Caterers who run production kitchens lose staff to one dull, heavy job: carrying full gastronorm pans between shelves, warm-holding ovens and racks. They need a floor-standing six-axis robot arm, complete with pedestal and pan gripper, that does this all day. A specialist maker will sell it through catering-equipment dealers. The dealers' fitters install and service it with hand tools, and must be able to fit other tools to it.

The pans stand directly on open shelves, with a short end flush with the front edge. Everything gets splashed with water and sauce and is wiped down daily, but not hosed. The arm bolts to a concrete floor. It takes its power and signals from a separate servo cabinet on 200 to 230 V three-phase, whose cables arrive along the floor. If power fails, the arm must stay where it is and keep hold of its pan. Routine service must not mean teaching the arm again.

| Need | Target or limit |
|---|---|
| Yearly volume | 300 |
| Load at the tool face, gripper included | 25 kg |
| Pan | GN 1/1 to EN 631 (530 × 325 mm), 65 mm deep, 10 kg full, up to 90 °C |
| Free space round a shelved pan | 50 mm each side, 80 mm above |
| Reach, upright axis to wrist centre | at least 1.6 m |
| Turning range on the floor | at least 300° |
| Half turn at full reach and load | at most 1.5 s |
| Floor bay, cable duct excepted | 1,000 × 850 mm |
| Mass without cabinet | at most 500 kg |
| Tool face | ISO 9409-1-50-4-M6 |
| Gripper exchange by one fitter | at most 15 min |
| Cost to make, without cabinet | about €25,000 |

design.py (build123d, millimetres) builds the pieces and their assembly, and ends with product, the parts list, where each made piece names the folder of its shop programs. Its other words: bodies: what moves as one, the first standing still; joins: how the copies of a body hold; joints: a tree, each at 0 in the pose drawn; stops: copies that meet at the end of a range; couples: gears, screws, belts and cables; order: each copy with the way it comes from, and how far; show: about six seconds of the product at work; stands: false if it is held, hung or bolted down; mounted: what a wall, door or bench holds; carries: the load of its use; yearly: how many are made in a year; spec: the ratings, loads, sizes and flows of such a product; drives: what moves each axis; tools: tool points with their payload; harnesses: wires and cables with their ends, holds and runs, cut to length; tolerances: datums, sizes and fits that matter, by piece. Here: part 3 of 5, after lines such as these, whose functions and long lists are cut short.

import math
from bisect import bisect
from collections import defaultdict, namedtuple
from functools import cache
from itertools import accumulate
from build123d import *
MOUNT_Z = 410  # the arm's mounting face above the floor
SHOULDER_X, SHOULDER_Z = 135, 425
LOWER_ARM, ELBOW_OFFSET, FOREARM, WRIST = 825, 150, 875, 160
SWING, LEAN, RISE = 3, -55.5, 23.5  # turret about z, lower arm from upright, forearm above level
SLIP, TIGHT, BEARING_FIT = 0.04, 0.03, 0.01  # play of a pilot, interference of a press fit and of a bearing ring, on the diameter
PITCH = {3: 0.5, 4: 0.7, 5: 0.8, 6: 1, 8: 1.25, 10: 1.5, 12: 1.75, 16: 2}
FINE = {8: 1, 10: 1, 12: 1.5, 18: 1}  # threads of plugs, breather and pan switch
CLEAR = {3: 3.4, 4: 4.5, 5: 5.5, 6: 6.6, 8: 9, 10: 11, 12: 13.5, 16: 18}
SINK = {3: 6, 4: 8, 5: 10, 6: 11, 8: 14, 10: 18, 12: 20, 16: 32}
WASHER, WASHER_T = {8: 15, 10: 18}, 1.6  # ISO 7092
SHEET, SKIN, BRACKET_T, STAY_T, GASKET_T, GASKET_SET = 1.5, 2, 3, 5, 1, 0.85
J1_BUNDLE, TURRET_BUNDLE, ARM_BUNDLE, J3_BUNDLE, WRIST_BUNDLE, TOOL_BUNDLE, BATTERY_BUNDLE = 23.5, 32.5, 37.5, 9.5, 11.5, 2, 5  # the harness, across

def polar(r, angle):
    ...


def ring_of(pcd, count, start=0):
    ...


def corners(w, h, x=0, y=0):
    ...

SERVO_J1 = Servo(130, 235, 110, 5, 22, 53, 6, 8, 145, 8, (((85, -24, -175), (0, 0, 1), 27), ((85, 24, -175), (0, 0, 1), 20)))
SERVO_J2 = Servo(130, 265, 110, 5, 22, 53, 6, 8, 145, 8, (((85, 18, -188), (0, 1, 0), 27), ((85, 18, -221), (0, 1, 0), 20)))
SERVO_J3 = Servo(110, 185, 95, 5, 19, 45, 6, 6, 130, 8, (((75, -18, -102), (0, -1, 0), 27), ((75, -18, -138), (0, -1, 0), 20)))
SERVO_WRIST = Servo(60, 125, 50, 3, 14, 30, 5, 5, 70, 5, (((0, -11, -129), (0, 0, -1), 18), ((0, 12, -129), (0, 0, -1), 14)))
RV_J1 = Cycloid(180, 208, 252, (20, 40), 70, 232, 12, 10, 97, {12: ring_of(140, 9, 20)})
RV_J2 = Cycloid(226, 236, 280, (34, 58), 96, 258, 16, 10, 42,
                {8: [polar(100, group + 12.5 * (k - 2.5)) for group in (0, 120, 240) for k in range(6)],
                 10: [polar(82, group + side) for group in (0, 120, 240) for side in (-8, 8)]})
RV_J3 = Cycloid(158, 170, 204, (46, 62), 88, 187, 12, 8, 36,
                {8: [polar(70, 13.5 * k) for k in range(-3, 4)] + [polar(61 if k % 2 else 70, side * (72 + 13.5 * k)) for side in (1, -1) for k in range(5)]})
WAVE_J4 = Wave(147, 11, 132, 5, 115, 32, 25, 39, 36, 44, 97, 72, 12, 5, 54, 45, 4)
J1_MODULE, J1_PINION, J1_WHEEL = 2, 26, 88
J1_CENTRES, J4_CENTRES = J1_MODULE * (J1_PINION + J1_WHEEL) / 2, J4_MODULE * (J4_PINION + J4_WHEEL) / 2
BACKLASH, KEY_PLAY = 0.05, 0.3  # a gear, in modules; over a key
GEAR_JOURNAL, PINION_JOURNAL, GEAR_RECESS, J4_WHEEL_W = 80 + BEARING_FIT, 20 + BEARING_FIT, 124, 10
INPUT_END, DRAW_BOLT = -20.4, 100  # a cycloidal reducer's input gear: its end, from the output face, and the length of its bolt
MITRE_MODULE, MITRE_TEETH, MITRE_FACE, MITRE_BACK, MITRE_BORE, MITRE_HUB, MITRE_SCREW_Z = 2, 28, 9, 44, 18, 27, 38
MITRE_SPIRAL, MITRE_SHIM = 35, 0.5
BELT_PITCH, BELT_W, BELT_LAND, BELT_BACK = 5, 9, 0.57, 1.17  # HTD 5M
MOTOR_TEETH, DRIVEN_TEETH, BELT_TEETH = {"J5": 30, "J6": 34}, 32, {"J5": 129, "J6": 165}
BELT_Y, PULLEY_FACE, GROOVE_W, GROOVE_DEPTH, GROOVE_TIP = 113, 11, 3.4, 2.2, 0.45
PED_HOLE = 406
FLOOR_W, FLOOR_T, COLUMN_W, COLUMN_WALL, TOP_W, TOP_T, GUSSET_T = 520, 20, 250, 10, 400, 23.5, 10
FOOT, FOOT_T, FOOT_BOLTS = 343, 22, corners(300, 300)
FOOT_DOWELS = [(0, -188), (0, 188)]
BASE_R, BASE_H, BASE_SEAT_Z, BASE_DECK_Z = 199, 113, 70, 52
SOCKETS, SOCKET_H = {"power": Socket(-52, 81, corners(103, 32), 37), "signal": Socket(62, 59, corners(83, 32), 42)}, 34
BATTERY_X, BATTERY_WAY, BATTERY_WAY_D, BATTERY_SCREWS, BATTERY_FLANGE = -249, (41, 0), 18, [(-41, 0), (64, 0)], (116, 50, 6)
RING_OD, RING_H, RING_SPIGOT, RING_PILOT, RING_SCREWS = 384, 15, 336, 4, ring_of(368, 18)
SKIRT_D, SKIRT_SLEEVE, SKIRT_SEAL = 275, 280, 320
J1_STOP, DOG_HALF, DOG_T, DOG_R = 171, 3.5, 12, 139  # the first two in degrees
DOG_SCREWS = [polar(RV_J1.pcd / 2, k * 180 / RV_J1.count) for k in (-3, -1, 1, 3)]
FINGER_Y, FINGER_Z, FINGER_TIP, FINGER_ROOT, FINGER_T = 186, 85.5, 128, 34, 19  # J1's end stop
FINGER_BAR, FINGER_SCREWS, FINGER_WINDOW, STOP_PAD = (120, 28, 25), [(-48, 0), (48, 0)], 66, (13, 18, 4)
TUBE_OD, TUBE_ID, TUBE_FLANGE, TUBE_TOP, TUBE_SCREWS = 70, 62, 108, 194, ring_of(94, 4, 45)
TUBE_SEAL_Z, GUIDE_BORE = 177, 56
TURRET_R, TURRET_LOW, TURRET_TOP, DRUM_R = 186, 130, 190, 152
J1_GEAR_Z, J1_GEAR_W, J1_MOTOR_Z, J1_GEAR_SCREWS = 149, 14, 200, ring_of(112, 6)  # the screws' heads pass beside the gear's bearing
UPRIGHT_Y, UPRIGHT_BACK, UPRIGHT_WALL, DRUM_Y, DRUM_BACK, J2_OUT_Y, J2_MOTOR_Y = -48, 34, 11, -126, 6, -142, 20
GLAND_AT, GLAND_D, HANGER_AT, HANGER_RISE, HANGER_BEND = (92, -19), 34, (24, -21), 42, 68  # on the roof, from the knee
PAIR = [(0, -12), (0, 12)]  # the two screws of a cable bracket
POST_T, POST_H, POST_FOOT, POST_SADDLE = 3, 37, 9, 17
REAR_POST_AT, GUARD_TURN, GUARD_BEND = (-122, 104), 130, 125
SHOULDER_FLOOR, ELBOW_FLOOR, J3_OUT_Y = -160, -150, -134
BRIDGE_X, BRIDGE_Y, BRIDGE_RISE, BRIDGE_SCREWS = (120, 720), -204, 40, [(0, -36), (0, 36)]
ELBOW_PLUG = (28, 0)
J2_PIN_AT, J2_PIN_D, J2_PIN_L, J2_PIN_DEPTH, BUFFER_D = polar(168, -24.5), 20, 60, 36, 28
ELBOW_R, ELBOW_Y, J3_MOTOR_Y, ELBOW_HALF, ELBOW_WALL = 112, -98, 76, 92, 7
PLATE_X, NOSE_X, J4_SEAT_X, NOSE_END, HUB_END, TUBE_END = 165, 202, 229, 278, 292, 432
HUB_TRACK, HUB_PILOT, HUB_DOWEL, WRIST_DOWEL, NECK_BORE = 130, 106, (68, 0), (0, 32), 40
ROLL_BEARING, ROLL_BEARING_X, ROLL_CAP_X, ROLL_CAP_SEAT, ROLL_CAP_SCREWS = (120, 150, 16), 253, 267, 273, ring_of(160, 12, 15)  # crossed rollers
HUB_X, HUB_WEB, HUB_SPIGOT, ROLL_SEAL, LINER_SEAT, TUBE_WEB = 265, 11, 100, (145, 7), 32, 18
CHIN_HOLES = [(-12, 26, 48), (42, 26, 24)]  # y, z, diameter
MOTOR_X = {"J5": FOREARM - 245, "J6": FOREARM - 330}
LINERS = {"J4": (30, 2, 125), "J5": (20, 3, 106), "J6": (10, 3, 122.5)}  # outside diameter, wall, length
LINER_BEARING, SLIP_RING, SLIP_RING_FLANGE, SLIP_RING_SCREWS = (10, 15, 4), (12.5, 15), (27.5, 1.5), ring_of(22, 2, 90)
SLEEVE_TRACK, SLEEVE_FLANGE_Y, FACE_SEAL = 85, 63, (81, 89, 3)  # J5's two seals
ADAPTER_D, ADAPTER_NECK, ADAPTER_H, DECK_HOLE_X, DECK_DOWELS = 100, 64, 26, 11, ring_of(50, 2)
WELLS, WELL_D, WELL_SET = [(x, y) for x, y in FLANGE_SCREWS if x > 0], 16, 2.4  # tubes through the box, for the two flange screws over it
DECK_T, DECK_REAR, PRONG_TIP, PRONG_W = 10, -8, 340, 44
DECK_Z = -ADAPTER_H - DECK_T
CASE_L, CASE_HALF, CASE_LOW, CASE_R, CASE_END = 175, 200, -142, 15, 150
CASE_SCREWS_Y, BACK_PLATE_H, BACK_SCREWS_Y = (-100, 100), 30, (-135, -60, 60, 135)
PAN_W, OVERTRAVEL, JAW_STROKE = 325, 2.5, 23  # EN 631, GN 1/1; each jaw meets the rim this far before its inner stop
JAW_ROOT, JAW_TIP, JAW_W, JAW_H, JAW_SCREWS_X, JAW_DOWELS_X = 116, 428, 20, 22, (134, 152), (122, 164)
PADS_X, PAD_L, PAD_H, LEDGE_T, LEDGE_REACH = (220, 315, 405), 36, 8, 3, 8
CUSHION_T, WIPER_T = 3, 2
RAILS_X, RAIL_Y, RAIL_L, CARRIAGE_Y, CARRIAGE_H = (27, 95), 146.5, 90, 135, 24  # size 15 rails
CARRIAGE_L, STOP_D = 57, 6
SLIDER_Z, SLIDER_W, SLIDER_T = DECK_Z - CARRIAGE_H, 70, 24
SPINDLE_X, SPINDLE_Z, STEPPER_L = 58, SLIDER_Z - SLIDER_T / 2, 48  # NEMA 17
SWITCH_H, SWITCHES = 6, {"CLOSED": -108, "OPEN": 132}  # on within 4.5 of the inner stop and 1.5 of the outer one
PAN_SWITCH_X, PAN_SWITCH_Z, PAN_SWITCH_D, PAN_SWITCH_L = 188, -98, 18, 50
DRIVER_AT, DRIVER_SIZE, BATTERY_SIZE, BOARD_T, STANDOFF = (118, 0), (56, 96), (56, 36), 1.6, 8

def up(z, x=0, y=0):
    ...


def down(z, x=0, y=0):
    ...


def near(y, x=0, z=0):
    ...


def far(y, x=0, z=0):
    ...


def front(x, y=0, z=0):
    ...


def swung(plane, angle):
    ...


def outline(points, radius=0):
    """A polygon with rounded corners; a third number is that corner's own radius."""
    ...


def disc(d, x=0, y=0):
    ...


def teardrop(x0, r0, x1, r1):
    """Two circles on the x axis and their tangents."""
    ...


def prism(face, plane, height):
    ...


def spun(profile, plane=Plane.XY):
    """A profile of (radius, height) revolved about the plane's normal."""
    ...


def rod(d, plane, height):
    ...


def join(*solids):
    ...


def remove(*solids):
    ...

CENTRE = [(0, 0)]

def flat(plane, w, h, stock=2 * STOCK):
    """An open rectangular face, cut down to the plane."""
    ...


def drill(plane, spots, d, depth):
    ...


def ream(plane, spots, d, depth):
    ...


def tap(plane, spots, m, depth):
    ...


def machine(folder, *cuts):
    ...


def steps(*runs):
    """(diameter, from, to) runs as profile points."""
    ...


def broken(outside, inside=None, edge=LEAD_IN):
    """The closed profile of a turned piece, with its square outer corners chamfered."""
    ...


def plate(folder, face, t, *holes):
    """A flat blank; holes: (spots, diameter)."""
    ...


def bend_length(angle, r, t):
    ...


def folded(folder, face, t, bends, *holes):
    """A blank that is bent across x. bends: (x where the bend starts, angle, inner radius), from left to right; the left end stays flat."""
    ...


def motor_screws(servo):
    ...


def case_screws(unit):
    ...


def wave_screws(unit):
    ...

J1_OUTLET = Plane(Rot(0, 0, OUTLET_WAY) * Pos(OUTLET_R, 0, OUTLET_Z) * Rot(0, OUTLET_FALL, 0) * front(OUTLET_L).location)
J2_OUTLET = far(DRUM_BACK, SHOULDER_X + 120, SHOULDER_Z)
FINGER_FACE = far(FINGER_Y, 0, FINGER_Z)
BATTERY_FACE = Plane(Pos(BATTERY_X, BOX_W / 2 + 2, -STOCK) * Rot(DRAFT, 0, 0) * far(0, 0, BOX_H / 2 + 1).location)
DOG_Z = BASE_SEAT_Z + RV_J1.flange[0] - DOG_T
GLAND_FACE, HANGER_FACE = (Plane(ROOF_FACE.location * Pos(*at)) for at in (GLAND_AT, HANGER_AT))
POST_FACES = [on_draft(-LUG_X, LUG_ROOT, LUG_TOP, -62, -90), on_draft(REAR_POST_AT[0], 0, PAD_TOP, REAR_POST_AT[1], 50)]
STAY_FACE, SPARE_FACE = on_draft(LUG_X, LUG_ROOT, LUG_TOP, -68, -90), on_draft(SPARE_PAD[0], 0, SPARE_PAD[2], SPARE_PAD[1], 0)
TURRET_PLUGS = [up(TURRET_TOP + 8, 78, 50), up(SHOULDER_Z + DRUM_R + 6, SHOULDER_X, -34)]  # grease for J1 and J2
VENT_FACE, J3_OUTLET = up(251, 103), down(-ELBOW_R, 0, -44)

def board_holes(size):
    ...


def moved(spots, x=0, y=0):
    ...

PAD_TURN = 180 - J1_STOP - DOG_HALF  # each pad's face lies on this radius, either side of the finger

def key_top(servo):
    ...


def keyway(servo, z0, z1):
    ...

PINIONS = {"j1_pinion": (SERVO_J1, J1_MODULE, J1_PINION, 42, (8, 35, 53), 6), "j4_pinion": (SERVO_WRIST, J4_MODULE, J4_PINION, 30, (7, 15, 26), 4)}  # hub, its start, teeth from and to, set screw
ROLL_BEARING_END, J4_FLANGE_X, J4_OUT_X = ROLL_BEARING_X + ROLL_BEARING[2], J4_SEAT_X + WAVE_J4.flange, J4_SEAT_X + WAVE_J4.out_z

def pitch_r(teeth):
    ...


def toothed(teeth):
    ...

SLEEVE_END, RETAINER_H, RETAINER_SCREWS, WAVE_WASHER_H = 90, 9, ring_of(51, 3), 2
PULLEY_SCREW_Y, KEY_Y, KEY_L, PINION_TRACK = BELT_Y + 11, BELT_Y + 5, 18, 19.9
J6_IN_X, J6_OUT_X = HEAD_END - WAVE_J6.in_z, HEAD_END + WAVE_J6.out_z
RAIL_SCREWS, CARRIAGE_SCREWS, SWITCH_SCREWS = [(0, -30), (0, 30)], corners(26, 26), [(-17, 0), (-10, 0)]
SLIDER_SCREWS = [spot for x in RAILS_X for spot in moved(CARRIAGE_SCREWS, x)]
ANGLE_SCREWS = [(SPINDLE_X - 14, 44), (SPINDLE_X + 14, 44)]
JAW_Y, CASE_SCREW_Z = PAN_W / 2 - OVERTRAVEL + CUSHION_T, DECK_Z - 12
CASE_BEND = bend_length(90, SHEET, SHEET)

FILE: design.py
def make_gripper_tray():
    rear = DECK_Z - CASE_LOW - 2 * SHEET
    floor = rear + CASE_BEND + CASE_L - 4 * SHEET
    level = lambda z: floor + CASE_BEND + z - CASE_LOW - 2 * SHEET
    wide = CASE_HALF - SHEET
    half = [(0.5, CASE_END), (rear + CASE_BEND, CASE_END), (rear + CASE_BEND, wide, CASE_R), (level(SLIDER_Z - 2), wide), (level(SLIDER_Z - 2), CASE_END, 1), (level(-ADAPTER_H), CASE_END, 2)]
    with BuildPart() as p:
        folded("gripper_tray", outline(half + [(x, -y, *r) for x, y, *r in half[::-1]]), SHEET, [(rear, 90, SHEET), (floor, 90, SHEET)],
               ([(DECK_Z - CASE_SCREW_Z, y) for y in CASE_SCREWS_Y], 5.4), ([(level(DECK_Z + DECK_T / 2), y) for y in CASE_SCREWS_Y], CLEAR[4]), ([(level(PAN_SWITCH_Z), 0)], PAN_SWITCH_D + 0.4),
               (moved(WELLS, rear + CASE_BEND - 2 * SHEET), WELL_D - 2 * SHEET))
    return p.part


WELL_L = DECK_Z - WELL_SET - CASE_LOW - SHEET


def make_screw_well():
    with BuildPart() as p:
        with BuildSketch():
            Circle(WELL_D / 2)
            Circle(WELL_D / 2 - SHEET, mode=Mode.SUBTRACT)
        extrude(amount=WELL_L)
    return p.part


def make_well_gasket():
    with BuildPart() as p:
        plate("well_gasket", disc(WELL_D + 3), CUSHION_T, (CENTRE, 11))
    return p.part


def make_gripper_end():
    r, leg = CASE_R - SHEET, CASE_HALF - CASE_R - CASE_END
    length = leg + bend_length(90, r, SHEET) + CASE_L - CASE_R
    with BuildPart() as p:
        folded("gripper_end", outline(corners(length, DECK_Z - CASE_LOW - GASKET_SET, length / 2)), SHEET, [(leg, 90, r)])
    return p.part


def make_end_gasket():
    with BuildPart() as p:
        plate("end_gasket", outline([(0, CASE_END), (5, CASE_END), (5, CASE_HALF - 5, CASE_R - 5), (CASE_L, CASE_HALF - 5), (CASE_L, CASE_HALF), (0, CASE_HALF, CASE_R)]), GASKET_T)
    return p.part


def make_jaw_wiper():  # slides with its jaw over the opening in the front wall
    top, inner, outer = DECK_Z - SLIDER_Z, CASE_END - 3 - JAW_STROKE - JAW_Y, CASE_HALF - JAW_Y
    with BuildPart() as p:
        plate("jaw_wiper", outline([(inner, -6), (outer, -6), (outer, top), (inner, top)], 2).cut(outline(corners(JAW_W, JAW_H, 0, JAW_H / 2))).face(), WIPER_T)
    return p.part


SLIDER_X0, SLIDER_X1, NUT_SCREWS = 8, 170, [(-8, 0), (8, 0)]


def make_slider():  # one piece for both sides: the spare dowel hole takes the pin that the jaw's switch senses
    middle, both = (SLIDER_X0 + SLIDER_X1) / 2, lambda xs: [(x, s * (JAW_Y - CARRIAGE_Y)) for x in xs for s in (1, -1)]
    with BuildPart() as p:
        extrude(outline(corners(SLIDER_X1 - SLIDER_X0, SLIDER_W, middle)), amount=SLIDER_T + 1)
        top = up(SLIDER_T)
        machine("slider", flat(up(SLIDER_T, middle), SLIDER_X1, SLIDER_W + 5, 1), drill(top, SLIDER_SCREWS, CLEAR[4], SLIDER_T + 1),
                drill(top, both(JAW_SCREWS_X), CLEAR[8], SLIDER_T + 1), ream(top, both(JAW_DOWELS_X), 6, SLIDER_T + 1),
                drill(near(-SLIDER_W / 2, SPINDLE_X, SLIDER_T / 2), CENTRE, 10.5, SLIDER_W + 1),
                *[tap(side(s * SLIDER_W / 2, SPINDLE_X, SLIDER_T / 2), NUT_SCREWS, 3, 8) for side, s in ((near, -1), (far, 1))])
    return p.part


PAD_SCREWS = [(-10, 0), (10, 0)]
LEDGE_SCREWS = [s for x in PADS_X for s in moved(PAD_SCREWS, x)]
PAD_W = JAW_W / 2


def make_jaw():
    with BuildPart() as p:
        extrude(outline(corners(JAW_TIP - JAW_ROOT, JAW_W, (JAW_TIP + JAW_ROOT) / 2)), amount=JAW_H)
        machine("jaw", tap(down(0), [(x, 0) for x in JAW_SCREWS_X], 8, JAW_H + 3), ream(down(0), [(x, 0) for x in JAW_DOWELS_X], 6, 11),
                tap(down(0), moved(LEDGE_SCREWS, 0, PAD_W / 2) + moved(LEDGE_SCREWS, 0, -PAD_W / 2), 4, 11))
    return p.part


def make_jaw_pad():
    with BuildPart() as p:
        plate("jaw_pad", outline(corners(PAD_L, PAD_W), 4), PAD_H)
        machine("jaw_pad", drill(up(PAD_H), PAD_SCREWS, CLEAR[4], PAD_H + 1))
    return p.part


def make_jaw_cushion():
    with BuildPart() as p:
        plate("jaw_cushion", outline(corners(PAD_L - 8, PAD_H - 0.6), 1), CUSHION_T)
    return p.part


def make_jaw_ledge():
    inner = -PAD_W / 2 - CUSHION_T - LEDGE_REACH
    with BuildPart() as p:
        plate("jaw_ledge", outline([(CASE_L + 8, 6), (CASE_L + 8, inner), (JAW_TIP - 4, inner, 6), (JAW_TIP - 4, 6)], 3), LEDGE_T, (LEDGE_SCREWS, CLEAR[4]))
    return p.part


def make_stepper_angle():
    leg, bend = DECK_Z - SPINDLE_Z - BRACKET_T - 4, bend_length(90, 4, BRACKET_T)
    foot = leg + bend + ANGLE_SCREWS[0][1] - STEPPER_L / 2 - BRACKET_T - 4
    with BuildPart() as p:
        folded("stepper_angle", outline([(-22, -22), (foot + 8, -22), (foot + 8, 22), (-22, 22)], 3), BRACKET_T, [(leg, 90, 4)],
               (CENTRE, 23), (corners(31, 31), CLEAR[3]), ([(foot, x - SPINDLE_X) for x, _ in ANGLE_SCREWS], CLEAR[4]))
    return p.part


def bare_board(size, *more):
    with BuildPart() as p:
        with BuildSketch():
            Rectangle(*size)
            with Locations(*board_holes(size), *more):
                Circle(1.6, mode=Mode.SUBTRACT)
        extrude(amount=BOARD_T)
    return p.part


def make_battery_board():
    return bare_board(BATTERY_SIZE, (-8.5, 0), (8.5, 0))  # with holes for the cell holder


def make_gripper_board():
    return bare_board(DRIVER_SIZE)


# ---- Bought parts
def hexagon(across):
    return outline(ring_of(across / math.cos(math.pi / 6), 6))


def make_ring(bore_d, od, width):
    """Bearing rings, spacers and washers."""
    with BuildPart() as p:
        add(spun(broken(steps((od, 0, width)), steps((bore_d, 0, width)), 0.3)))
    return p.part


def make_shim():
    with BuildPart() as p:
        add(spun(steps((25, 0, MITRE_SHIM), (MITRE_BORE + 0.1, MITRE_SHIM, 0))))
    return p.part


def make_cap_screw(m, length):  # ISO 4762
    head, key = {3: (5.5, 2.5), 4: (7, 3), 5: (8.5, 4), 6: (10, 5), 8: (13, 6), 10: (16, 8), 12: (18, 10), 16: (24, 14)}[m]
    with BuildPart() as p:
        add(spun([(0, -length), (m / 2 - 0.4, -length), (m / 2, 0.4 - length), (m / 2, 0), (head / 2, 0), (head / 2, 0.9 * m), (head / 2 - 0.1 * m, m), (0, m)]))
        remove(prism(hexagon(key), up(0.45 * m), m))
    return p.part


def make_button_screw(m, length):  # ISO 7380
    with BuildPart() as p:
        add(spun([(0, -length), (m / 2, -length), (m / 2, 0), (0.95 * m, 0), (0.95 * m, 0.08 * m), (0.8 * m, 0.3 * m), (0.42 * m, 0.55 * m), (0, 0.55 * m)]))
        remove(prism(hexagon(0.6 * m), up(0.2 * m), m))
    return p.part


def make_set_screw(m, length):  # ISO 4026, and socket plugs to DIN 906
    with BuildPart() as p:
        add(spun(broken(steps((m, -length, 0)))))
        remove(prism(hexagon(m / 2), down(0), 0.4 * length))
    return p.part


def make_dowel(d, length):  # ISO 2338
    with BuildPart() as p:
        add(spun(broken(steps((d, 0, length)))))
    return p.part


def make_diamond_pin(d, tight, play):
    """Its shank is a press fit; its upper half bears only on two lands, along x."""
    with BuildPart() as p:
        add(spun(broken(steps((d + tight, 0, 10), (d - play, 10, 20)))))
        remove(prism(disc(1.6 * d).cut(outline([(0.7 * d, 0), (0, 0.4 * d), (-0.7 * d, 0), (0, -0.4 * d)])).face(), up(10), 10))
    return p.part


def make_wave_washer():
    rise = (WAVE_WASHER_H - 0.5) / 2
    rim = lambda d: Edge.make_spline([(*polar(d / 2, a), rise + polar(rise, 3 * a)[0]) for a in range(0, 360, 10)], periodic=True)
    with BuildPart() as p:
        extrude(Face.make_surface_from_curves(rim(35), rim(41.6)), amount=0.5, dir=(0, 0, 1))
    return p.part


def make_o_ring(bore_d, cord):
    with BuildPart() as p:
        Torus((bore_d + cord) / 2, cord / 2)
    return p.part


def make_face_seal():
    (inner, outer), h = (d / 2 for d in FACE_SEAL[:2]), FACE_SEAL[2]
    with BuildPart() as p:
        add(spun([(inner, 0), (outer, 0), (outer, 1.2), (inner + 1.4, 1.2), (outer - 0.4, h - 0.5), (outer - 0.4, h), (outer - 1.4, h), (inner, 1.8)]))
    return p.part


def make_slip_ring():
    (d, length), (flange, t) = SLIP_RING, SLIP_RING_FLANGE
    with BuildPart() as p:
        join(rod(flange, up(0), t), rod(d, up(0), length))
        remove(rod(7.2, up(0), length - 2), [rod(CLEAR[3], up(0, *spot), t) for spot in SLIP_RING_SCREWS])
    return p.part


def make_slip_ring_rotor():  # the stub's rubber sleeve is squeezed in the liner's bore
    with BuildPart() as p:
        add(spun(broken(steps((LINERS["J6"][0] - 2 * LINERS["J6"][1] + 0.1, -6, 0), (7, 0, SLIP_RING[1] - 2.2)))))
    return p.part


def make_clinch_nut():
    with BuildPart() as p:
        add(spun(steps((5.4, -0.9, 0), (7.9, 0, 2), (4, 2, -0.9))))
    return p.part


def make_breather():
    with BuildPart() as p:
        add(spun(broken(steps((12, -10, 0), (22, 0, 15)), edge=1.5)))
        remove(prism(hexagon(6), down(15), 4))
    return p.part


def make_lip_seal(shaft, od, width):  # DIN 3760
    r, outer, t = shaft / 2, od / 2, min(1, (od - shaft) / 10)
    with BuildPart() as p:
        add(spun([(outer, 0), (outer, width), (r + t, width), (r, 0.3 * width), (r, 0.15 * width), (r + 1.5 * t, 0.15 * width), (r + 2.2 * t, width - 2 * t), (outer - 1.6 * t, width - 2 * t), (outer - 1.6 * t, 0)]))
    return p.part


def make_grommet(bore_d, od, length):
    """A rubber bush or, without a bore, a blanking plug; its collar lies on z = 0."""
    with BuildPart() as p:
        add(spun(broken(steps((od, -length, 0), (od + 4, 0, 3)), steps((bore_d, -length, 3)))))
    return p.part


def make_edge_trim():
    r = PED_HOLE / 2
    with BuildPart() as p:
        add(spun([(BASE_R + 0.5, 2), (r + 4, 2), (r + 4, 0), (r, 0), (r, -SKIN), (r + 4, -SKIN), (r + 4, -SKIN - 2), (r - 2, -SKIN - 2), (r - 2, 0), (BASE_R + 0.5, 1)]))
    return p.part


def servo_flange(servo):
    return 8 if servo.flange < 100 else 12


def rotor(servo, play):
    return spun(broken(steps((0.4 * servo.flange + 2 * play, -0.55 * servo.length - play, play - 25), (servo.shaft + 2 * play, play - 25, servo.shaft_l))))


def make_servo_case(servo):
    half, t = servo.flange / 2, servo_flange(servo)
    octagon = lambda w, cut: outline([p for a in range(4) for p in (tuple(Vector(w, s * (w - cut)).rotate(Axis.Z, 90 * a))[:2] for s in (-1, 1))])
    relief = (half * math.sqrt(2) - servo.pcd / 2 + servo.screw) * math.sqrt(2)
    with BuildPart() as p:
        join(prism(octagon(half, 0.14 * half), down(0), t), prism(octagon(half - 1, relief - 1), down(-t), 0.5 * servo.length),
             prism(octagon(half, relief), down(-0.5 * servo.length), 0.38 * servo.length), spun(broken(steps((1.6 * half, -servo.length, -0.8 * servo.length)), edge=3)),
             spun(broken(steps((servo.pilot - SLIP, -1, servo.pilot_h)))))
        for mouth, way, d in servo.sockets:
            root = Vector(mouth) - Vector(way) * 18
            add(rod(d, Plane(mouth, z_dir=-Vector(way)), 18 + d / 2))
            if mouth[0]:
                add(rod(d - 3, Plane(root, z_dir=(-1, 0, 0)), 36))
        remove([rod(CLEAR[servo.screw], down(0, *spot), t) for spot in motor_screws(servo)], rotor(servo, 0.3))
    return p.part


def make_servo_shaft(servo):
    with BuildPart() as p:
        join(rotor(servo, -0.01), prism(outline(corners(key_top(servo), servo.key - 0.02, key_top(servo) / 2)), up(9), servo.shaft_l - 11))
        remove(rod(servo.centre, down(servo.shaft_l), 2.75 * servo.centre))
    return p.part


def make_cycloid_case(unit):
    z0, z1 = unit.flange
    with BuildPart() as p:
        add(spun(broken(steps((unit.body - SLIP, -unit.length, -z1), (unit.od, -z1, -z0), (unit.body - SLIP, -z0, -8)), steps((unit.output - 20, -unit.length, 6 - unit.length), (unit.output + 0.8, 6 - unit.length, -8)))))
        remove([rod(CLEAR[unit.screw], up(-z1, *spot), z1 - z0) for spot in case_screws(unit)])
    return p.part


def make_cycloid_carrier(unit):
    with BuildPart() as p:
        add(spun(broken(steps((unit.output - SLIP, 6.4 - unit.length, 0)), steps((unit.bore, 6.4 - unit.length, -20), (unit.bore - 22, -20, 0)))))
        remove([rod(m, up(-2 * m, *spot), 2 * m) for m, spots in unit.bolts.items() for spot in spots])
    return p.part


def draw_bolt_z(servo, motor_z):
    return motor_z + servo.shaft_l + DRAW_BOLT - 2.25 * servo.centre


def make_cycloid_input(unit, servo, motor_z):
    """The input gear, which a bolt draws onto the keyed shaft of a motor whose face lies at motor_z."""
    with BuildPart() as p:
        add(spun(broken(steps((unit.bore - 0.8, motor_z + 10, INPUT_END)))))
        remove(rod(servo.shaft, up(motor_z), servo.shaft_l), keyway(servo, motor_z, motor_z + servo.shaft_l),
               rod(CLEAR[servo.centre], up(motor_z), -motor_z), rod(SINK[servo.centre], up(draw_bolt_z(servo, motor_z)), DRAW_BOLT))
    return p.part


J1_INPUT_Z = BASE_SEAT_Z - J1_GEAR_Z - 2


def make_hollow_input():
    with BuildPart() as p:
        add(spun(broken(steps((GEAR_RECESS - SLIP, J1_INPUT_Z, -RV_J1.length - 1), (RV_J1.bore - 0.8, -RV_J1.length - 1, INPUT_END)), steps((TUBE_OD + 4, J1_INPUT_Z, INPUT_END)))))
        remove([rod(6, up(J1_INPUT_Z, *spot), 10) for spot in J1_GEAR_SCREWS])
    return p.part


def make_wave_case(unit):
    with BuildPart() as p:
        add(spun(broken(steps((unit.body - SLIP, -unit.depth, 0), (unit.od, 0, unit.flange), (unit.body - SLIP, unit.flange, unit.out_z - 4)), steps((unit.shaft + 0.8, -unit.depth, 2), (unit.output + 0.8, 2, unit.out_z - 4)))))
        remove([rod(CLEAR[unit.screw], up(0, *spot), unit.flange) for spot in wave_screws(unit)])
    return p.part


def make_wave_output(unit):
    with BuildPart() as p:
        add(spun(broken(steps((unit.output - SLIP, 2.3, unit.out_z)), steps((unit.shaft + 0.8, 2.3, unit.out_z)))))
        remove([rod(unit.out_screw, down(unit.out_z, *spot), 2 * unit.out_screw) for spot in ring_of(unit.out_pcd, unit.out_count)])
    return p.part


def make_wave_input(unit):
    with BuildPart() as p:
        add(spun(broken(steps((unit.input - SLIP, -unit.in_z, -unit.depth - 0.4), (unit.shaft, -unit.depth - 0.4, unit.out_z - 1)), steps((unit.bore, -unit.in_z, unit.out_z - 1)))))
        remove([rod(unit.in_screw, up(-unit.in_z, *spot), 1.75 * unit.in_screw) for spot in ring_of(unit.in_pcd, 6)])
    return p.part


def make_mitre_gear(hand):
    """A spiral mitre gear, with the apex of its cone at the origin."""
    m, rear = MITRE_MODULE, MITRE_BACK - MITRE_SHIM
    cone = m * MITRE_TEETH / math.sqrt(2)
    toe = 1 - MITRE_FACE / cone
    point = lambda h, f=1: (f * (cone + h) / math.sqrt(2), f * (cone - h) / math.sqrt(2))  # h above the pitch cone, at f of the cone distance
    involute = lambda a: math.tan(a) - a
    half = lambda h: math.degrees((math.pi / 2 + 2 * BACKLASH) / MITRE_TEETH + math.sqrt(2) * (involute(math.acos(cone * math.cos(math.radians(20)) / (cone + max(h, -m)))) - involute(math.radians(20))))
    heights = [k * m for k in (-1.25, -0.6, 0, 0.55, 1.1)]
    flank = lambda f: Wire.make_polygon([(*polar(point(h, f)[0], s * half(h)), point(h, f)[1]) for s in (1, -1) for h in heights[::s]])
    twist = lambda f: hand * math.degrees(math.sqrt(2) * math.tan(math.radians(MITRE_SPIRAL)) * math.log(2 * f / (1 + toe)))
    gap = Solid.make_loft([Rot(0, 0, twist(f)) * flank(f) for f in (toe - 0.01 + k * (1.03 - toe) / 4 for k in range(5))])
    with BuildPart() as p:
        add(spun([(MITRE_BORE / 2, point(-2 * m, toe)[1]), point(-2 * m, toe), point(m, toe), point(m), point(-3 * m), (MITRE_HUB / 2, point(-3 * m)[1]), (MITRE_HUB / 2, rear), (MITRE_BORE / 2 + 0.5, rear), (MITRE_BORE / 2, rear - 0.5)]))
        remove([Rot(0, 0, 360 * (k + 0.5) / MITRE_TEETH) * gap for k in range(MITRE_TEETH)], rod(4, front(0, 0, MITRE_SCREW_Z), MITRE_HUB))
    return p.part


def make_pulley(teeth, flanged):
    """An HTD pulley, with the middle of its teeth on z = 0."""
    d, half = 2 * (pitch_r(teeth) - BELT_LAND), PULLEY_FACE / 2
    with BuildPart() as p:
        join(prism(toothed(teeth), up(-half), PULLEY_FACE), rod(32, up(half), 10), *[rod(d + 6, up(z), 1) for z in (-half - 1, half) if flanged])
        remove(rod(SERVO_WRIST.shaft, up(-10), 30), keyway(SERVO_WRIST, -10, 20), rod(4, front(0, 0, PULLEY_SCREW_Y - BELT_Y), 20))
    return p.part


def make_key():  # DIN 6885 A
    w = SERVO_WRIST.key
    with BuildPart() as p:
        add(prism(teardrop((w - KEY_L) / 2, w / 2, (KEY_L - w) / 2, w / 2), swung(down(0), 90), w))
    return p.part


def belt_run(axis):
    """Centre distance, slant and length of a belt's straight run."""
    c = FOREARM - MOTOR_X[axis]
    a = math.asin((pitch_r(MOTOR_TEETH[axis]) - pitch_r(DRIVEN_TEETH)) / c)
    return c, a, c * math.cos(a)


def pulley_turns(axis):
    """Angles of the motor's and the driven pulley at which their grooves take the belt's teeth."""
    _, a, run = belt_run(axis)
    return 90 - math.degrees(a), 90 - math.degrees(a - run % BELT_PITCH / pitch_r(DRIVEN_TEETH))


def make_belt(axis):
    (c, a, run), r1, r2 = belt_run(axis), pitch_r(MOTOR_TEETH[axis]), pitch_r(DRIVEN_TEETH)
    wrap = r2 * (math.pi - 2 * a)
    pitch = (2 * run + wrap + r1 * (math.pi + 2 * a)) / BELT_TEETH[axis]

    def at(s, h):
        if s < run:
            return (r1 + h) * math.sin(a) + s * math.cos(a), (r1 + h) * math.cos(a) - s * math.sin(a), 0
        if s < run + wrap:
            return c + (r2 + h) * math.sin(a + (s - run) / r2), (r2 + h) * math.cos(a + (s - run) / r2), 0
        if (s := s - run - wrap) < run:
            return c + (r2 + h) * math.sin(a) - s * math.cos(a), -(r2 + h) * math.cos(a) - s * math.sin(a), 0
        return (r1 + h) * math.sin(a - (s - run) / r1), -(r1 + h) * math.cos(a - (s - run) / r1), 0

    tooth = [(-1.7, 0), (-1.4, 1), (-0.6, 1.95), (0.6, 1.95), (1.4, 1), (1.7, 0)]
    inside = Wire.make_polygon([at((k + 0.5) * pitch + u, -BELT_LAND - h) for k in range(BELT_TEETH[axis]) for u, h in tooth])
    with BuildPart() as p:
        add(prism(Face(teardrop(0, r1 + BELT_BACK, c, r2 + BELT_BACK).outer_wire(), [inside]), up(-BELT_W / 2), BELT_W))
    return p.part


def make_socket(socket):
    w = socket.insert
    with BuildPart() as p:
        join(prism(outline(corners(2 * socket.screws[2][0] + 10, 43), 4), up(0), 4), prism(outline(corners(w + 12, 43), 5), up(4), 24), prism(outline(corners(w, SOCKET_H), 2), down(0), 10),
             [rod(5, near(26, x, 18), 52) for x in (-w / 3, w / 3)])
        remove(prism(outline(corners(w + 2, SOCKET_H + 2), 3), up(14), 20), [rod(CLEAR[4], up(0, *spot), 4) for spot in socket.screws])
        add([rod(2, up(14, (k // 6 - 3) * w / 9, 5 * (k % 6) - 12.5), 8) for k in range(socket.poles)])
    return p.part


def make_rail():
    with BuildPart() as p:
        add(prism(outline([(-7.5, 0), (7.5, 0), (7.5, 6), (6, 8), (7.5, 10), (7.5, 12.5), (-7.5, 12.5), (-7.5, 10), (-6, 8), (-7.5, 6)]), near(RAIL_L / 2), RAIL_L))
        remove([rod(5, up(0, *spot), 8) for spot in RAIL_SCREWS])
    return p.part


def make_carriage():
    with BuildPart() as p:
        add(prism(outline([(-17, 4.5), (-7.6, 4.5), (-7.6, 6), (-6.1, 8), (-7.6, 10), (-7.6, 12.6), (7.6, 12.6), (7.6, 10), (6.1, 8), (7.6, 6), (7.6, 4.5), (17, 4.5), (17, CARRIAGE_H), (-17, CARRIAGE_H)]), near(CARRIAGE_L / 2), CARRIAGE_L))
        remove([rod(4, down(CARRIAGE_H, *spot), 7) for spot in CARRIAGE_SCREWS])
    return p.part


def make_stepper():
    with BuildPart() as p:
        join(prism(outline(corners(42.3, 42.3), 4), down(0), STEPPER_L), rod(22, up(0), 2))
        remove(rod(8.6, up(-STEPPER_L), STEPPER_L + 2), [rod(3, down(0, *spot), 6) for spot in corners(31, 31)])
    return p.part


def make_spindle():
    with BuildPart() as p:
        add(spun(broken(steps((8, -STEPPER_L / 2 - 145, -STEPPER_L / 2 + 145)))))
    return p.part


def make_spindle_nut():
    with BuildPart() as p:
        add(spun(steps((10.2, -11, 0), (22, 0, 3.5), (8.1, 3.5, -11))))
        remove([rod(CLEAR[3], up(0, *spot), 4) for spot in NUT_SCREWS])
    return p.part


def make_switch():
    """A flat inductive switch, with its sensing face over the origin."""
    with BuildPart() as p:
        add(prism(outline(corners(27, 10, -8.5), 1), up(0), SWITCH_H))
        remove([rod(CLEAR[3], up(0, *spot), SWITCH_H) for spot in SWITCH_SCREWS])
    return p.part


def make_pan_switch():
    """With its inner nut, on a wall whose outer face is z = 0."""
    nose = PAN_SWITCH_X - CASE_L
    with BuildPart() as p:
        join(spun(broken(steps((PAN_SWITCH_D, nose - PAN_SWITCH_L, nose)))), prism(hexagon(24), down(-SHEET), 4))
    return p.part


def make_switch_nut():
    with BuildPart() as p:
        add(prism(hexagon(24).cut(disc(PAN_SWITCH_D)).face(), up(0), 4))
    return p.part


FLOOR = Location()
BASE = Pos(0, 0, MOUNT_Z)
TURRET = BASE * Rot(0, 0, SWING)
ARM = TURRET * Pos(SHOULDER_X, 0, SHOULDER_Z) * Rot(0, LEAN - 90, 0)
ELBOW = ARM * Pos(LOWER_ARM, 0, 0) * Rot(0, 90 - LEAN - RISE, 0)
FORE = ELBOW * Pos(0, 0, ELBOW_OFFSET)
ROLL = FORE * front(0).location
HEAD = FORE * Pos(FOREARM, 0, 0) * Rot(0, 90 + RISE, 0)
TOOL = HEAD * Pos(WRIST, 0, 0) * Rot(0, -90, 0)

YELLOW, BLACK, BRUSHED, ZINC = "#f4d312 paint", "#17171c paint", "brushed stainless steel", "zinc steel"
IRON, A356, AL, S235, C45, GEAR_STEEL, SS = "ductile iron", "aluminium A356", "aluminium 6061-T6", "mild steel S235", "steel C45", "alloy steel 42CrMo4", "stainless steel 304"
MADE = {(S235, "dark grey paint"): ["Floor plate", "Column", "Gusset", "Top plate"],
        (SS, BRUSHED): ["Hood", "Hood insert", "Hood sill", "Front panel", "Rear panel", "Panel tab", "Floor duct", "Cable post", "Cable stay", "Cable hanger", "Cable bridge",
                        "Tool adapter", "Gripper tray", "Gripper end", "Screw well", "Rim hook", "Jaw pad", "Jaw ledge", "Stepper angle"],
        (IRON, BLACK): ["Base"], (IRON, YELLOW): ["Turret"],
        (A356, YELLOW): ["Lower arm", "Elbow housing", "Elbow cover", "Wrist housing", "Side cover", "Wrist head"],  # the four that carry load come from the foundry in T6
        (AL, YELLOW): ["Roll motor plate", "Roll housing", "Roll cap", "Forearm tube"], (AL, BLACK): ["Seal ring", "Flange ring"],
        (AL, "aluminium"): ["J5 pulley", "Bearing retainer", "Cheek cap", "Gripper deck", "Back plate", "Slider", "Jaw"],
        (C45, YELLOW): ["Roll hub"], (C45, "blackened steel"): ["Cable tube", "J4 liner", "Pinion shaft", "Mitre stem"], (SS, "stainless steel"): ["Tool flange", "J5 liner", "Pinion sleeve"],
        (C45, "steel"): ["Roll spacer", "Roll carrier"], ("hardened shaft steel", "bright steel"): ["J6 liner"], ("wear steel 450 HB", "blackened steel"): ["Stop dog"], ("structural steel S355", BLACK): ["Stop finger"],
        (GEAR_STEEL, "steel"): ["Centre gear", "J1 pinion", "J4 pinion", "J4 wheel"],
        (S235, ZINC): ["Connector plate", "Wrist motor plate"], (S235, YELLOW): ["Cable guard"], ("steel DC01", "#9aa5ab paint"): ["Hatch"],
        ("rubber NBR", "black rubber"): ["Elbow gasket", "Side gasket", "Battery gasket", "Hatch gasket", "Stop pad"], ("silicone", "grey rubber"): ["End gasket", "Well gasket", "Jaw wiper", "Jaw cushion"],
        ("PA12", "black plastic"): ["Cable guide", "Battery cover", "Wire elbow"],
        ("FR4", "green"): ["Battery board", "Gripper board"]}
PIECES = {name: {"folder": name.lower().replace(" ", "_"), "material": material, "finish": finish} for (material, finish), names in MADE.items() for name in names}
SHAPES = {name: (globals()["make_" + piece["folder"]],) for name, piece in PIECES.items()}
PLACES, BODIES, JOINS, JOINTS, COUPLES, ORDER, BENCH = defaultdict(list), defaultdict(list, base=[]), [], [], [], [], []


def spot(frame, *point):
    return [round(c, 3) for c in (frame * Pos(*point)).position]


def way(frame, *direction):
    return [round(c, 6) for c in ((frame * Pos(*direction)).position - frame.position).normalized()]


def on(frame, plane):
    return frame * plane.location


def thread(plane, spots, m, depth, male=False, pitches=PITCH):
    return [{"male": male, "d": m, "pitch": pitches[m], "from": spot(plane.location, *s, 0), "to": spot(plane.location, *s, -depth)} for s in spots]


def buy(name, sold_as, shape, finish=None, material=None, grams=None, **more):
    PIECES[name] = {"bought": sold_as, **{k: v for k, v in dict(finish=finish, material=material, grams=grams).items() if v}, **more}
    SHAPES[name] = shape
    return name


def place(name, at, body):
    PLACES[name].append(at)
    BODIES[body].append(f"{name}-{len(PLACES[name])}")
    return BODIES[body][-1]


def step(copies, frame=None, travel=0, **more):
    """One step of the assembly: the copies come in along the frame's z, from below if travel is negative."""
    entry = {"put": copies, **more, **({"from": way(frame, 0, 0, travel), "travel": abs(travel)} if travel else {})}
    (BENCH[-1]["steps"] if BENCH else ORDER).append(entry)
    return copies


def put(name, at, body, travel=0, into=None, by="press"):
    copy = step([place(name, at, body)], at, travel)[0]
    JOINS.extend([[copy, into, by]] if into else [])
    return copy


def begin(group):
    BENCH.append({"group": group, "steps": []})


def finish(frame=None, travel=0, **more):
    ORDER.append(BENCH.pop())
    step(["@" + ORDER[-1]["group"]], frame, travel, **more)


def screws(m, length, at, spots, body, kind="Screw", sunk=0, **more):
    """Steel screws are class 12.9, stainless ones A2-70; all go in with medium threadlocker."""
    standard, shape, look = {"Screw": ("ISO4762", make_cap_screw, "blackened steel"), "Painted screw": ("ISO4762", make_cap_screw, YELLOW), "Stainless screw": ("ISO4762", make_cap_screw, "stainless steel"),
                             "Button screw": ("ISO7380", make_button_screw, "stainless steel"), "Set screw": ("ISO4026", make_set_screw, "blackened steel")}[kind]
    name = buy(f"{kind} M{m}x{length}", f"{standard} M{m}x{length}", (shape, m, length), look, SS if "stainless" in look else None)
    return step([place(name, at * Pos(*s), body) for s in spots], at, 0 if "path" in more else length + 4 + sunk, **more)


def washered(m, length, at, spots, body):
    name = buy(f"Washer M{m}", f"hardened washer ISO 7092 M{m}, 300 HV", (make_ring, 1.05 * m, WASHER[m], WASHER_T), YELLOW, "hardened steel", 0.2 * m)
    step([place(name, at * Pos(*s), body) for s in spots], at, 10)
    screws(m, length, at * Pos(0, 0, WASHER_T), spots, body, "Painted screw")


def grease_plug(at, body, m=10):
    put(buy(f"Grease plug M{m}", f"taper screw plug DIN906 M{m}x{FINE[m]}", (make_set_screw, m, 8), "stainless steel", SS, threads=thread(up(0), CENTRE, m, 8, True, FINE)), at, body, 16)


def dowels(d, length, at, spots, body, into):  # m6 in a reamed hole, with retaining compound; drawn at the nominal size
    copies = step([place(buy(f"Dowel {d}x{length}", f"ISO2338 {d}x{length}", (make_dowel, d, length)), at * Pos(*s), body) for s in spots], at, length)
    JOINS.extend([copy, into, "press"] for copy in copies)
    return copies


def lip_seal(shaft, od, width, at, body, travel, into, rubber="NBR"):  # like the grommets, drawn as it sits and not at its free size
    name = buy(f"Lip seal {shaft}", f"radial shaft seal DIN 3760 {shaft} x {od} x {width}", (make_lip_seal, shaft, od, width), "black rubber", "rubber " + rubber, round((od * od - shaft * shaft) * width / 900, 1))
    return put(name, at, body, travel, into)


def grommet(name, bore_d, od, length, at, body, into):
    sold_as = f"slit rubber grommet, bore {bore_d}, for a hole of {od}" if bore_d else f"rubber blanking plug for a hole of {od}"
    return put(buy(name, sold_as, (make_grommet, bore_d, od, length), "black rubber", "rubber NBR", round((od * od - bore_d * bore_d) * (length + 3) / 1000, 1)), at, body, length + 3, into)


def bearing(bore_d, od, width, at, bodies, travel, kind="thin section bearing {} x {} x {}, radial, sealed"):
    sold_as = "BEARING 6004" if bore_d == 20 else kind.format(bore_d, od, width)
    parting = 27 if bore_d == 20 else (bore_d + od) / 2 - min(2, (od - bore_d) / 9)
    about = lambda d0, d1: () if bore_d == 20 else ("bright steel", "bearing steel", round((d1 * d1 - d0 * d0) * width / (180 if "roller" in kind else 230)))
    rings = [buy(f"Bearing {bore_d} {part} ring", sold_as, (make_ring, *sizes, width), *about(*sizes)) for part, sizes in (("inner", (bore_d, parting)), ("outer", (parting + 0.2, od)))]
    return step([place(ring, at, body) for ring, body in zip(rings, bodies)], at, travel)

def pressed(copies, seats):
    """Bearing rings get a light fit, since a tighter one would close their play, and go in with retaining compound."""
    JOINS.extend([copy, into, "press"] for copy, into in zip(copies, seats))


def hinge(name, parent, child, frame, **more):
    JOINTS.append({"name": name, "type": "hinge", "on": parent, "moves": child, "at": spot(frame, 0, 0, 0), "axis": way(frame, 0, 0, 1), **more})


MOTORS = {}
RATINGS = {SERVO_J1: ("J1 motor", "2.5 kW, 8 N m at 11 A, to 5000 rpm", 10500), SERVO_J2: ("J2 motor", "3 kW, 14.3 N m at 20 A, to 5000 rpm", 13000),
           SERVO_J3: ("J3 motor", "2 kW, 6.4 N m at 11 A, to 6000 rpm", 6500), SERVO_WRIST: ("Wrist motor", "400 W, 1.27 N m at 2.6 A, to 6000 rpm", 1600)}


def motor(axis, servo, at, body, turned=0, travel=0):
    name, rating, grams = RATINGS[servo]
    sold_as = f"AC servo motor {servo.flange} flange, 200 V, {rating}, with 24 V brake, absolute encoder and shaft seal"
    buy(name, sold_as, (make_servo_case, servo), "black paint", "aluminium", 0.8 * grams)
    buy(name + " shaft", sold_as, (make_servo_shaft, servo), "bright steel", "alloy steel", threads=thread(up(servo.shaft_l), CENTRE, servo.centre, 2.75 * servo.centre))
    MOTORS[axis] = (servo, at, step([place(name, at, body), place(name + " shaft", at * Rot(0, 0, turned), axis + " rotor")], at, travel))
    hinge(axis + " rotor", body, axis + " rotor", at)


def reducer(axis, name, sold_as, shapes, grams, threads, places, bodies, ratio, travel):
    """Case, output and input of a bought reducer. It runs in food-grade grease, and every fixed face of its room is laid in flange sealant."""
    names = [buy(f"{name} {part}", sold_as, shape, look, "alloy steel", g, **({"threads": t} if t else {}))
             for part, look, shape, g, t in zip(("case", "output", "input"), ("blackened steel", "bright steel", "bright steel"), shapes, grams, threads)]
    case, output, drive = step([place(n, at, body) for n, at, body in zip(names, places, (*bodies, axis + (" rotor" if axis in ("J2", "J3") else " input")))], places[0], travel)
    COUPLES.append({"follows": axis + (" rotor" if axis in ("J2", "J3") else " input"), "drive": axis, "ratio": ratio, "between": [drive, output], "unit": True})


def cycloid(axis, unit, rating, grams, input_shape, places, bodies, ratio, travel, input_threads=None):
    reducer(axis, axis + " reducer", f"two-stage cycloidal reducer with angular main bearings and oil seal, {rating}", ((make_cycloid_case, unit), (make_cycloid_carrier, unit), input_shape), grams,
            (None, [t for m, spots in unit.bolts.items() for t in thread(up(0), spots, m, 2 * m)], input_threads), places, bodies, ratio, travel)


def wave(axis, unit, rating, grams, at, bodies, ratio, travel, turned=0):
    reducer(axis, axis + " reducer", f"strain wave reducer, sealed hollow unit with crossed roller bearing, {rating}", ((make_wave_case, unit), (make_wave_output, unit), (make_wave_input, unit)), grams,
            (None, thread(up(unit.out_z), ring_of(unit.out_pcd, unit.out_count), unit.out_screw, 2 * unit.out_screw), thread(down(-unit.in_z), ring_of(unit.in_pcd, 6), unit.in_screw, 1.75 * unit.in_screw)),
            (at, at, at * Rot(0, 0, turned)), bodies, ratio, travel)
    hinge(axis + " input", bodies[0], axis + " input", at)


def motor_pinion(axis, at):
    servo, _, _, _, (z0, z1, _), m = PINIONS[axis.lower() + "_pinion"]
    copy = put(axis + " pinion", at, axis + " rotor", servo.shaft_l)
    screws(m, m + 2, on(at, front(key_top(servo) + m + 2, 0, (z0 + z1) / 2)), CENTRE, axis + " rotor", "Set screw")
    return copy


def pulley(teeth, at, body, flanged=True):
    name = buy(f"Pulley {teeth}T", f"timing pulley HTD 5M, {teeth} teeth, 9 mm belt, {'two' if flanged else 'no'} flanges, bore 14, keyway", (make_pulley, teeth, flanged), "aluminium", "aluminium 6061", 3 * teeth,
               threads=thread(front(16, 0, PULLEY_SCREW_Y - BELT_Y), CENTRE, 4, 6.5))
    copy = put(name, at, body, 30)
    screws(4, 8, on(at, front(key_top(SERVO_WRIST) + 8, 0, PULLEY_SCREW_Y - BELT_Y)), CENTRE, body, "Set screw")
    return copy


def mitre_gear(hand, at, body, shaft):
    shim = buy("Mitre shim", "shim ring DIN 988 18 x 25, 0.3 to 0.7, picked for the gear's mounting distance", (make_shim,), "bright steel", "spring steel", 1)
    put(shim, at * Pos(0, 0, MITRE_BACK - MITRE_SHIM), body, -30)
    name = buy(f"Mitre gear {hand}", f"ground spiral mitre bevel gear, {hand} hand, module {MITRE_MODULE}, {MITRE_TEETH} teeth, bore {MITRE_BORE}, tapped hub", (make_mitre_gear, 1 if hand == "left" else -1),
               "bright steel", "hardened alloy steel", 140, threads=thread(front(MITRE_HUB / 2, 0, MITRE_SCREW_Z), CENTRE, 4, (MITRE_HUB - MITRE_BORE) / 2))
    copy = put(name, at, body, -30, shaft)
    screws(4, 4, on(at, front((MITRE_BORE + TIGHT) / 2 + 4, 0, MITRE_SCREW_Z)), CENTRE, body, "Set screw")
    return copy


def board(name, size, at, body, length):
    spacer = buy("Board spacer", f"nylon spacer 3.2 x 6 x {STANDOFF}", (make_ring, 3.2, 6, STANDOFF), "white plastic", "PA6", 0.2)
    step([place(spacer, at * Pos(*s), body) for s in board_holes(size)], at, 10)
    put(name, at * Pos(0, 0, STANDOFF), body, 60)
    screws(3, length, at * Pos(0, 0, STANDOFF + BOARD_T), board_holes(size), body, "Stainless screw")


# The controller's safety-rated limits keep J1 within 170 degrees, and J2 and J3 within their ranges; J1 and J2 meet hard stops just beyond.
hinge("J1", "base", "turret", BASE, range=[-J1_STOP - SWING, J1_STOP - SWING])
hinge("J2", "turret", "lower arm", on(ARM, far(J2_OUT_Y)), range=[-115 - LEAN, 145 - LEAN])
hinge("J3", "lower arm", "elbow", on(ELBOW, near(J3_OUT_Y)), range=[-60 - LEAN - RISE, 140 - LEAN - RISE])
hinge("J4", "elbow", "forearm", on(ROLL, up(HUB_X)), range=[-200, 200])
hinge("J5", "forearm", "head", on(HEAD, far(0)), range=[-230 - RISE, 50 - RISE])
hinge("J6", "head", "gripper", on(HEAD, front(J6_OUT_X)), range=[-270, 270], after={"J5": -RISE})  # the jaws pass under the forearm only once the wrist is opened to 90 degrees

# ---- Pedestal frame: MIG fillet welds
floor_plate = put("Floor plate", FLOOR, "base")
column = put("Column", Pos(0, 0, FLOOR_T), "base", 30, floor_plate, "weld")
for a in range(0, 360, 90):
    gusset = step([place("Gusset", on(Rot(0, 0, a), near(GUSSET_T / 2, COLUMN_W / 2, FLOOR_T)), "base")], on(Rot(0, 0, a), front(0)), 40)[0]
    JOINS += [[gusset, column, "weld"], [gusset, floor_plate, "weld"]]
top_plate = put("Top plate", Pos(0, 0, MOUNT_Z - TOP_T), "base", 30, column, "weld")
dowels(10, 20, on(BASE, up(-10)), FOOT_DOWELS[:1], "base", top_plate)
put(buy("Diamond pin", "relieved locating dowel pin 10 x 20, hardened and ground, shank s6", (make_diamond_pin, 10, TIGHT, 0), "bright steel", "hardened steel", 10), on(BASE, up(-10, *FOOT_DOWELS[1])), "base", 20, top_plate)  # set like the dowels, its lands across the line of the pins

# ---- J1: built with the turret upside down
begin("swing unit")
turret = put("Turret", TURRET, "turret")
lip_seal(TUBE_OD, 85, 8, on(TURRET, up(TUBE_SEAL_Z)), "turret", -90, turret)
buy("Wear sleeve", f"seal wear sleeve {SKIRT_D} x {SKIRT_SLEEVE} x 19, hardened and plunge-ground", (make_ring, SKIRT_D - 0.1, SKIRT_SLEEVE, 19), "bright steel", "stainless steel 420", 320)
put("Wear sleeve", on(TURRET, down(TURRET_LOW)), "turret", 25, turret)  # with retaining compound
begin("J1 gearing")
j1 = on(TURRET, down(BASE_SEAT_Z))
cycloid("J1", RV_J1, "hollow, size 120, 36.75 to 1, 1176 N m, allowable tilting moment 3920 N m", (9000, 9500, 1500), (make_hollow_input,), (j1, on(BASE, down(BASE_SEAT_Z)), j1), ("turret", "base"), 36.75, 0, thread(down(J1_INPUT_Z), J1_GEAR_SCREWS, 6, 10))
hinge("J1 input", "turret", "J1 input", on(TURRET, up(J1_GEAR_Z)))
begin("gear with bearing")  # the gear lies on the press table, and a sleeve pushes the inner ring down to its shoulder
centre_gear = put("Centre gear", TURRET, "J1 input")
rings = bearing(80, 100, 10, on(TURRET, up(166)), ("J1 input", "turret"), 20)
pressed(rings, [centre_gear])
finish(TURRET, 20)
screws(6, 14, on(TURRET, up(J1_GEAR_Z + J1_GEAR_W - 6)), J1_GEAR_SCREWS, "J1 input")
finish(TURRET, -90)
JOINS.append([rings[1], turret, "glue"])  # the outer ring slides in without force, in a retaining compound of medium strength
screws(10, 35, j1 * Pos(0, 0, -RV_J1.flange[0]), case_screws(RV_J1)[:1] + case_screws(RV_J1)[5:], "turret")
dog = put("Stop dog", on(TURRET, swung(down(DOG_Z + DOG_T), 90)), "turret", 30)
screws(10, 45, on(TURRET, swung(down(DOG_Z), 90)), DOG_SCREWS, "turret")
begin("foot")
base = put("Base", BASE, "base")
seal_ring = put("Seal ring", on(BASE, up(BASE_H - RING_PILOT)), "base", 20)
screws(6, 16, on(BASE, up(BASE_H + RING_H - 10)), RING_SCREWS, "base")
lip_seal(SKIRT_SLEEVE, SKIRT_SEAL, 16, on(BASE, up(BASE_H - 1)), "base", 20, seal_ring)
finish(BASE, -80)
screws(12, 35, on(BASE, down(BASE_DECK_Z)), RV_J1.bolts[12], "base")
cable_tube = put("Cable tube", BASE, "base", -200)
screws(5, 16, on(BASE, down(BASE_DECK_Z - 6)), TUBE_SCREWS, "base")
JOINS.append([step([place("Cable guide", on(BASE, up(TUBE_TOP)), "base")], path=[[0, 0, 36], [-8, -200, 0]])[0], cable_tube, "glue"])  # through the hatch
finish(BASE, 40)
begin("J1 stop")  # laid in flange sealant
finger = put("Stop finger", on(BASE, up(FINGER_Z - FINGER_BAR[2] / 2)), "base")
stop_pads = [put("Stop pad", on(BASE * Rot(0, 0, 90 + s * PAD_TURN), side(-s * STOP_PAD[2], FINGER_TIP + 1.2 + STOP_PAD[0] / 2, FINGER_Z)), "base", 10, finger, "glue") for side, s in ((far, 1), (near, -1))]
STOPS = [{"joint": "J1", "at": at, "between": [dog, pad]} for at, pad in zip(JOINTS[0]["range"], stop_pads)]
finish(on(BASE, FINGER_FACE), 80)
screws(12, 45, on(BASE, FINGER_FACE.offset(FINGER_BAR[1])), FINGER_SCREWS, "base")
for x, y in FOOT_BOLTS:
    screws(16, 45, on(BASE, up(FOOT_T)), [(x, y)], "base", path=[[0, 0, 50], [x / 2, y / 2, 0]])

j1_motor = on(TURRET, swung(down(J1_MOTOR_Z, 0, J1_CENTRES), -90))
begin("J1 drive")
motor("J1", SERVO_J1, j1_motor, "turret", 180 / J1_PINION)
COUPLES.append({"follows": "J1 rotor", "drive": "J1 input", "ratio": J1_WHEEL / J1_PINION, "between": [motor_pinion("J1", j1_motor * Rot(0, 0, 180 / J1_PINION)), centre_gear]})
finish(j1_motor, -60)
screws(8, 25, on(j1_motor, down(-12)), motor_screws(SERVO_J1), "turret")
for plug in (*TURRET_PLUGS, J2_OUTLET):
    grease_plug(on(TURRET, plug), "turret")
grease_plug(on(BASE, J1_OUTLET), "base")
battery_at = on(BASE, BATTERY_FACE)  # outside the 200 V box, facing the rear panel; the cell is changed with the cabinet on
board("Battery board", BATTERY_SIZE, battery_at, "base", 16)
grommet("Battery grommet", BATTERY_BUNDLE, BATTERY_WAY_D, 8, battery_at * Pos(*BATTERY_WAY), "base", base)

# ---- J2
j2, j2_motor = on(TURRET, near(J2_OUT_Y, SHOULDER_X, SHOULDER_Z)), on(TURRET, swung(near(J2_MOTOR_Y, SHOULDER_X, SHOULDER_Z), 180))
cycloid("J2", RV_J2, "size 160, 129 to 1, 1570 N m", (8000, 16500, 900), (make_cycloid_input, RV_J2, SERVO_J2, J2_OUT_Y - J2_MOTOR_Y), (j2, on(ARM, near(J2_OUT_Y)), j2), ("turret", "lower arm"), -129, 160)
screws(10, 40, j2 * Pos(0, 0, -RV_J2.flange[0]), case_screws(RV_J2), "turret")
motor("J2", SERVO_J2, j2_motor, "turret", 180, -60)
screws(8, 25, on(j2_motor, down(-12)), motor_screws(SERVO_J2), "turret")
screws(SERVO_J2.centre, DRAW_BOLT, j2 * Pos(0, 0, draw_bolt_z(SERVO_J2, J2_OUT_Y - J2_MOTOR_Y)), CENTRE, "J2 rotor", sunk=30)
grommet("Turret grommet", J1_BUNDLE, GLAND_D, 10, on(TURRET, GLAND_FACE), "turret", turret)  # the wires are bedded in silicone here
screws(5, 8, on(TURRET, SPARE_FACE), PAIR, "turret", "Painted screw")
put("Cable guard", on(TURRET, swung(POST_FACES[1], GUARD_TURN)), "turret", 15)
REAR_POST_FACE = POST_FACES[1].offset(POST_T)
for name, face, t in (("Cable hanger", HANGER_FACE, POST_T), ("Cable post", POST_FACES[0], POST_T), ("Cable post", REAR_POST_FACE, POST_T), ("Cable stay", STAY_FACE, STAY_T)):
    put(name, on(TURRET, face), "turret", 15)
    screws(5, t + 9, on(TURRET, face.offset(t)), PAIR, "turret", "Stainless screw")
begin("arm with stop")
lower_arm = put("Lower arm", ARM, "lower arm")
hard_dowel = buy(f"Dowel {J2_PIN_D}x{J2_PIN_L}", f"hardened dowel pin ISO 8734 A, {J2_PIN_D} m6 x {J2_PIN_L}, 550 to 650 HV", (make_dowel, J2_PIN_D + 0.02, J2_PIN_L), "bright steel", "hardened steel", 148)
stop_pin = put(hard_dowel, on(ARM, far(DRUM_Y - 4 - J2_PIN_DEPTH, *J2_PIN_AT)), "lower arm", J2_PIN_L, lower_arm)  # with retaining compound
put(buy("Stop buffer", f"polyurethane buffer sleeve {J2_PIN_D} x {BUFFER_D} x 24, 90 Shore A", (make_ring, 0.97 * J2_PIN_D, BUFFER_D, 24), "black rubber", "rubber PU", 9), on(ARM, far(DRUM_Y - 4, *J2_PIN_AT)), "lower arm", 30, stop_pin)
finish(j2, 30)
for m, length in ((8, 30), (10, 35)):
    washered(m, length, on(ARM, near(SHOULDER_FLOOR)), RV_J2.bolts[m], "lower arm")

# ---- J3
begin("elbow unit")
elbow = put("Elbow housing", ELBOW, "elbow")
j3, j3_motor = on(ELBOW, near(J3_OUT_Y)), on(ELBOW, swung(near(J3_MOTOR_Y), 90))
cycloid("J3", RV_J3, "size 60, 121 to 1, 600 N m", (4600, 5200, 900), (make_cycloid_input, RV_J3, SERVO_J3, J3_OUT_Y - J3_MOTOR_Y), (j3, on(ARM, near(J3_OUT_Y, LOWER_ARM)), j3), ("elbow", "lower arm"), -121, 190)
screws(8, 35, j3 * Pos(0, 0, -RV_J3.flange[0]), case_screws(RV_J3), "elbow")
motor("J3", SERVO_J3, j3_motor, "elbow", -90, -55)
screws(8, 30, on(j3_motor, down(-12)), motor_screws(SERVO_J3), "elbow")
screws(SERVO_J3.centre, DRAW_BOLT, j3 * Pos(0, 0, draw_bolt_z(SERVO_J3, J3_OUT_Y - J3_MOTOR_Y)), CENTRE, "J3 rotor", sunk=80)
grease_plug(on(ELBOW, J3_OUTLET), "elbow")
put(buy("Breather", "breather plug M12x1.5", (make_breather,), YELLOW, "brass", 40, threads=thread(up(0), CENTRE, 12, 10, True, FINE)), on(ELBOW, VENT_FACE), "elbow", 15)
for name, bore_d, (y, z, d) in zip(("Elbow grommet", "Motor lead grommet"), (ARM_BUNDLE, J3_BUNDLE), CHIN_HOLES):
    grommet(name, bore_d, d, 10, on(ELBOW, front(PLATE_X, y, z)), "elbow", elbow)
finish(j3, -50)
washered(8, 30, on(ARM, near(ELBOW_FLOOR, LOWER_ARM)), RV_J3.bolts[8], "lower arm")
grease_plug(on(ARM, near(ELBOW_FLOOR + 1, LOWER_ARM + ELBOW_PLUG[0])), "lower arm", 8)  # over a crank bearing of the reducer, through which the grease goes in
for x, turned in zip(BRIDGE_X, (180, 0)):
    put("Cable bridge", on(ARM, swung(near(BRIDGE_Y, x), turned)), "lower arm", 100)
    screws(8, 16, on(ARM, near(BRIDGE_Y - STAY_T, x)), BRIDGE_SCREWS, "lower arm", "Button screw")

# ---- J4: a cartridge, built on the bench
begin("roll cartridge")
put("Roll housing", ROLL, "elbow")
wave("J4", WAVE_J4, "size 32, 50 to 1, 76 N m", (2500, 900, 400), on(ROLL, up(J4_SEAT_X)), ("elbow", "forearm"), -50, 90)
screws(5, 25, on(ROLL, up(J4_FLANGE_X)), wave_screws(WAVE_J4), "elbow")
put("Roll spacer", ROLL, "elbow", 40)
put("Roll carrier", ROLL, "forearm", 30)
# The forearm hangs on this bearing: 950 N m, with J2 and J3 speeding up together at full reach, is about a third of its static rating
bearing(*ROLL_BEARING, on(ROLL, up(ROLL_BEARING_X)), ("forearm", "elbow"), 30, "crossed roller bearing {} x {} x {}, 43 kN static")
begin("roll seal")
roll_cap = put("Roll cap", ROLL, "elbow")
lip_seal(HUB_TRACK, *ROLL_SEAL, on(ROLL, up(NOSE_END - ROLL_SEAL[1])), "elbow", 15, roll_cap)
finish(ROLL, 20)
screws(4, 16, on(ROLL, up(ROLL_CAP_SEAT)), ROLL_CAP_SCREWS, "elbow", "Painted screw", sunk=5)
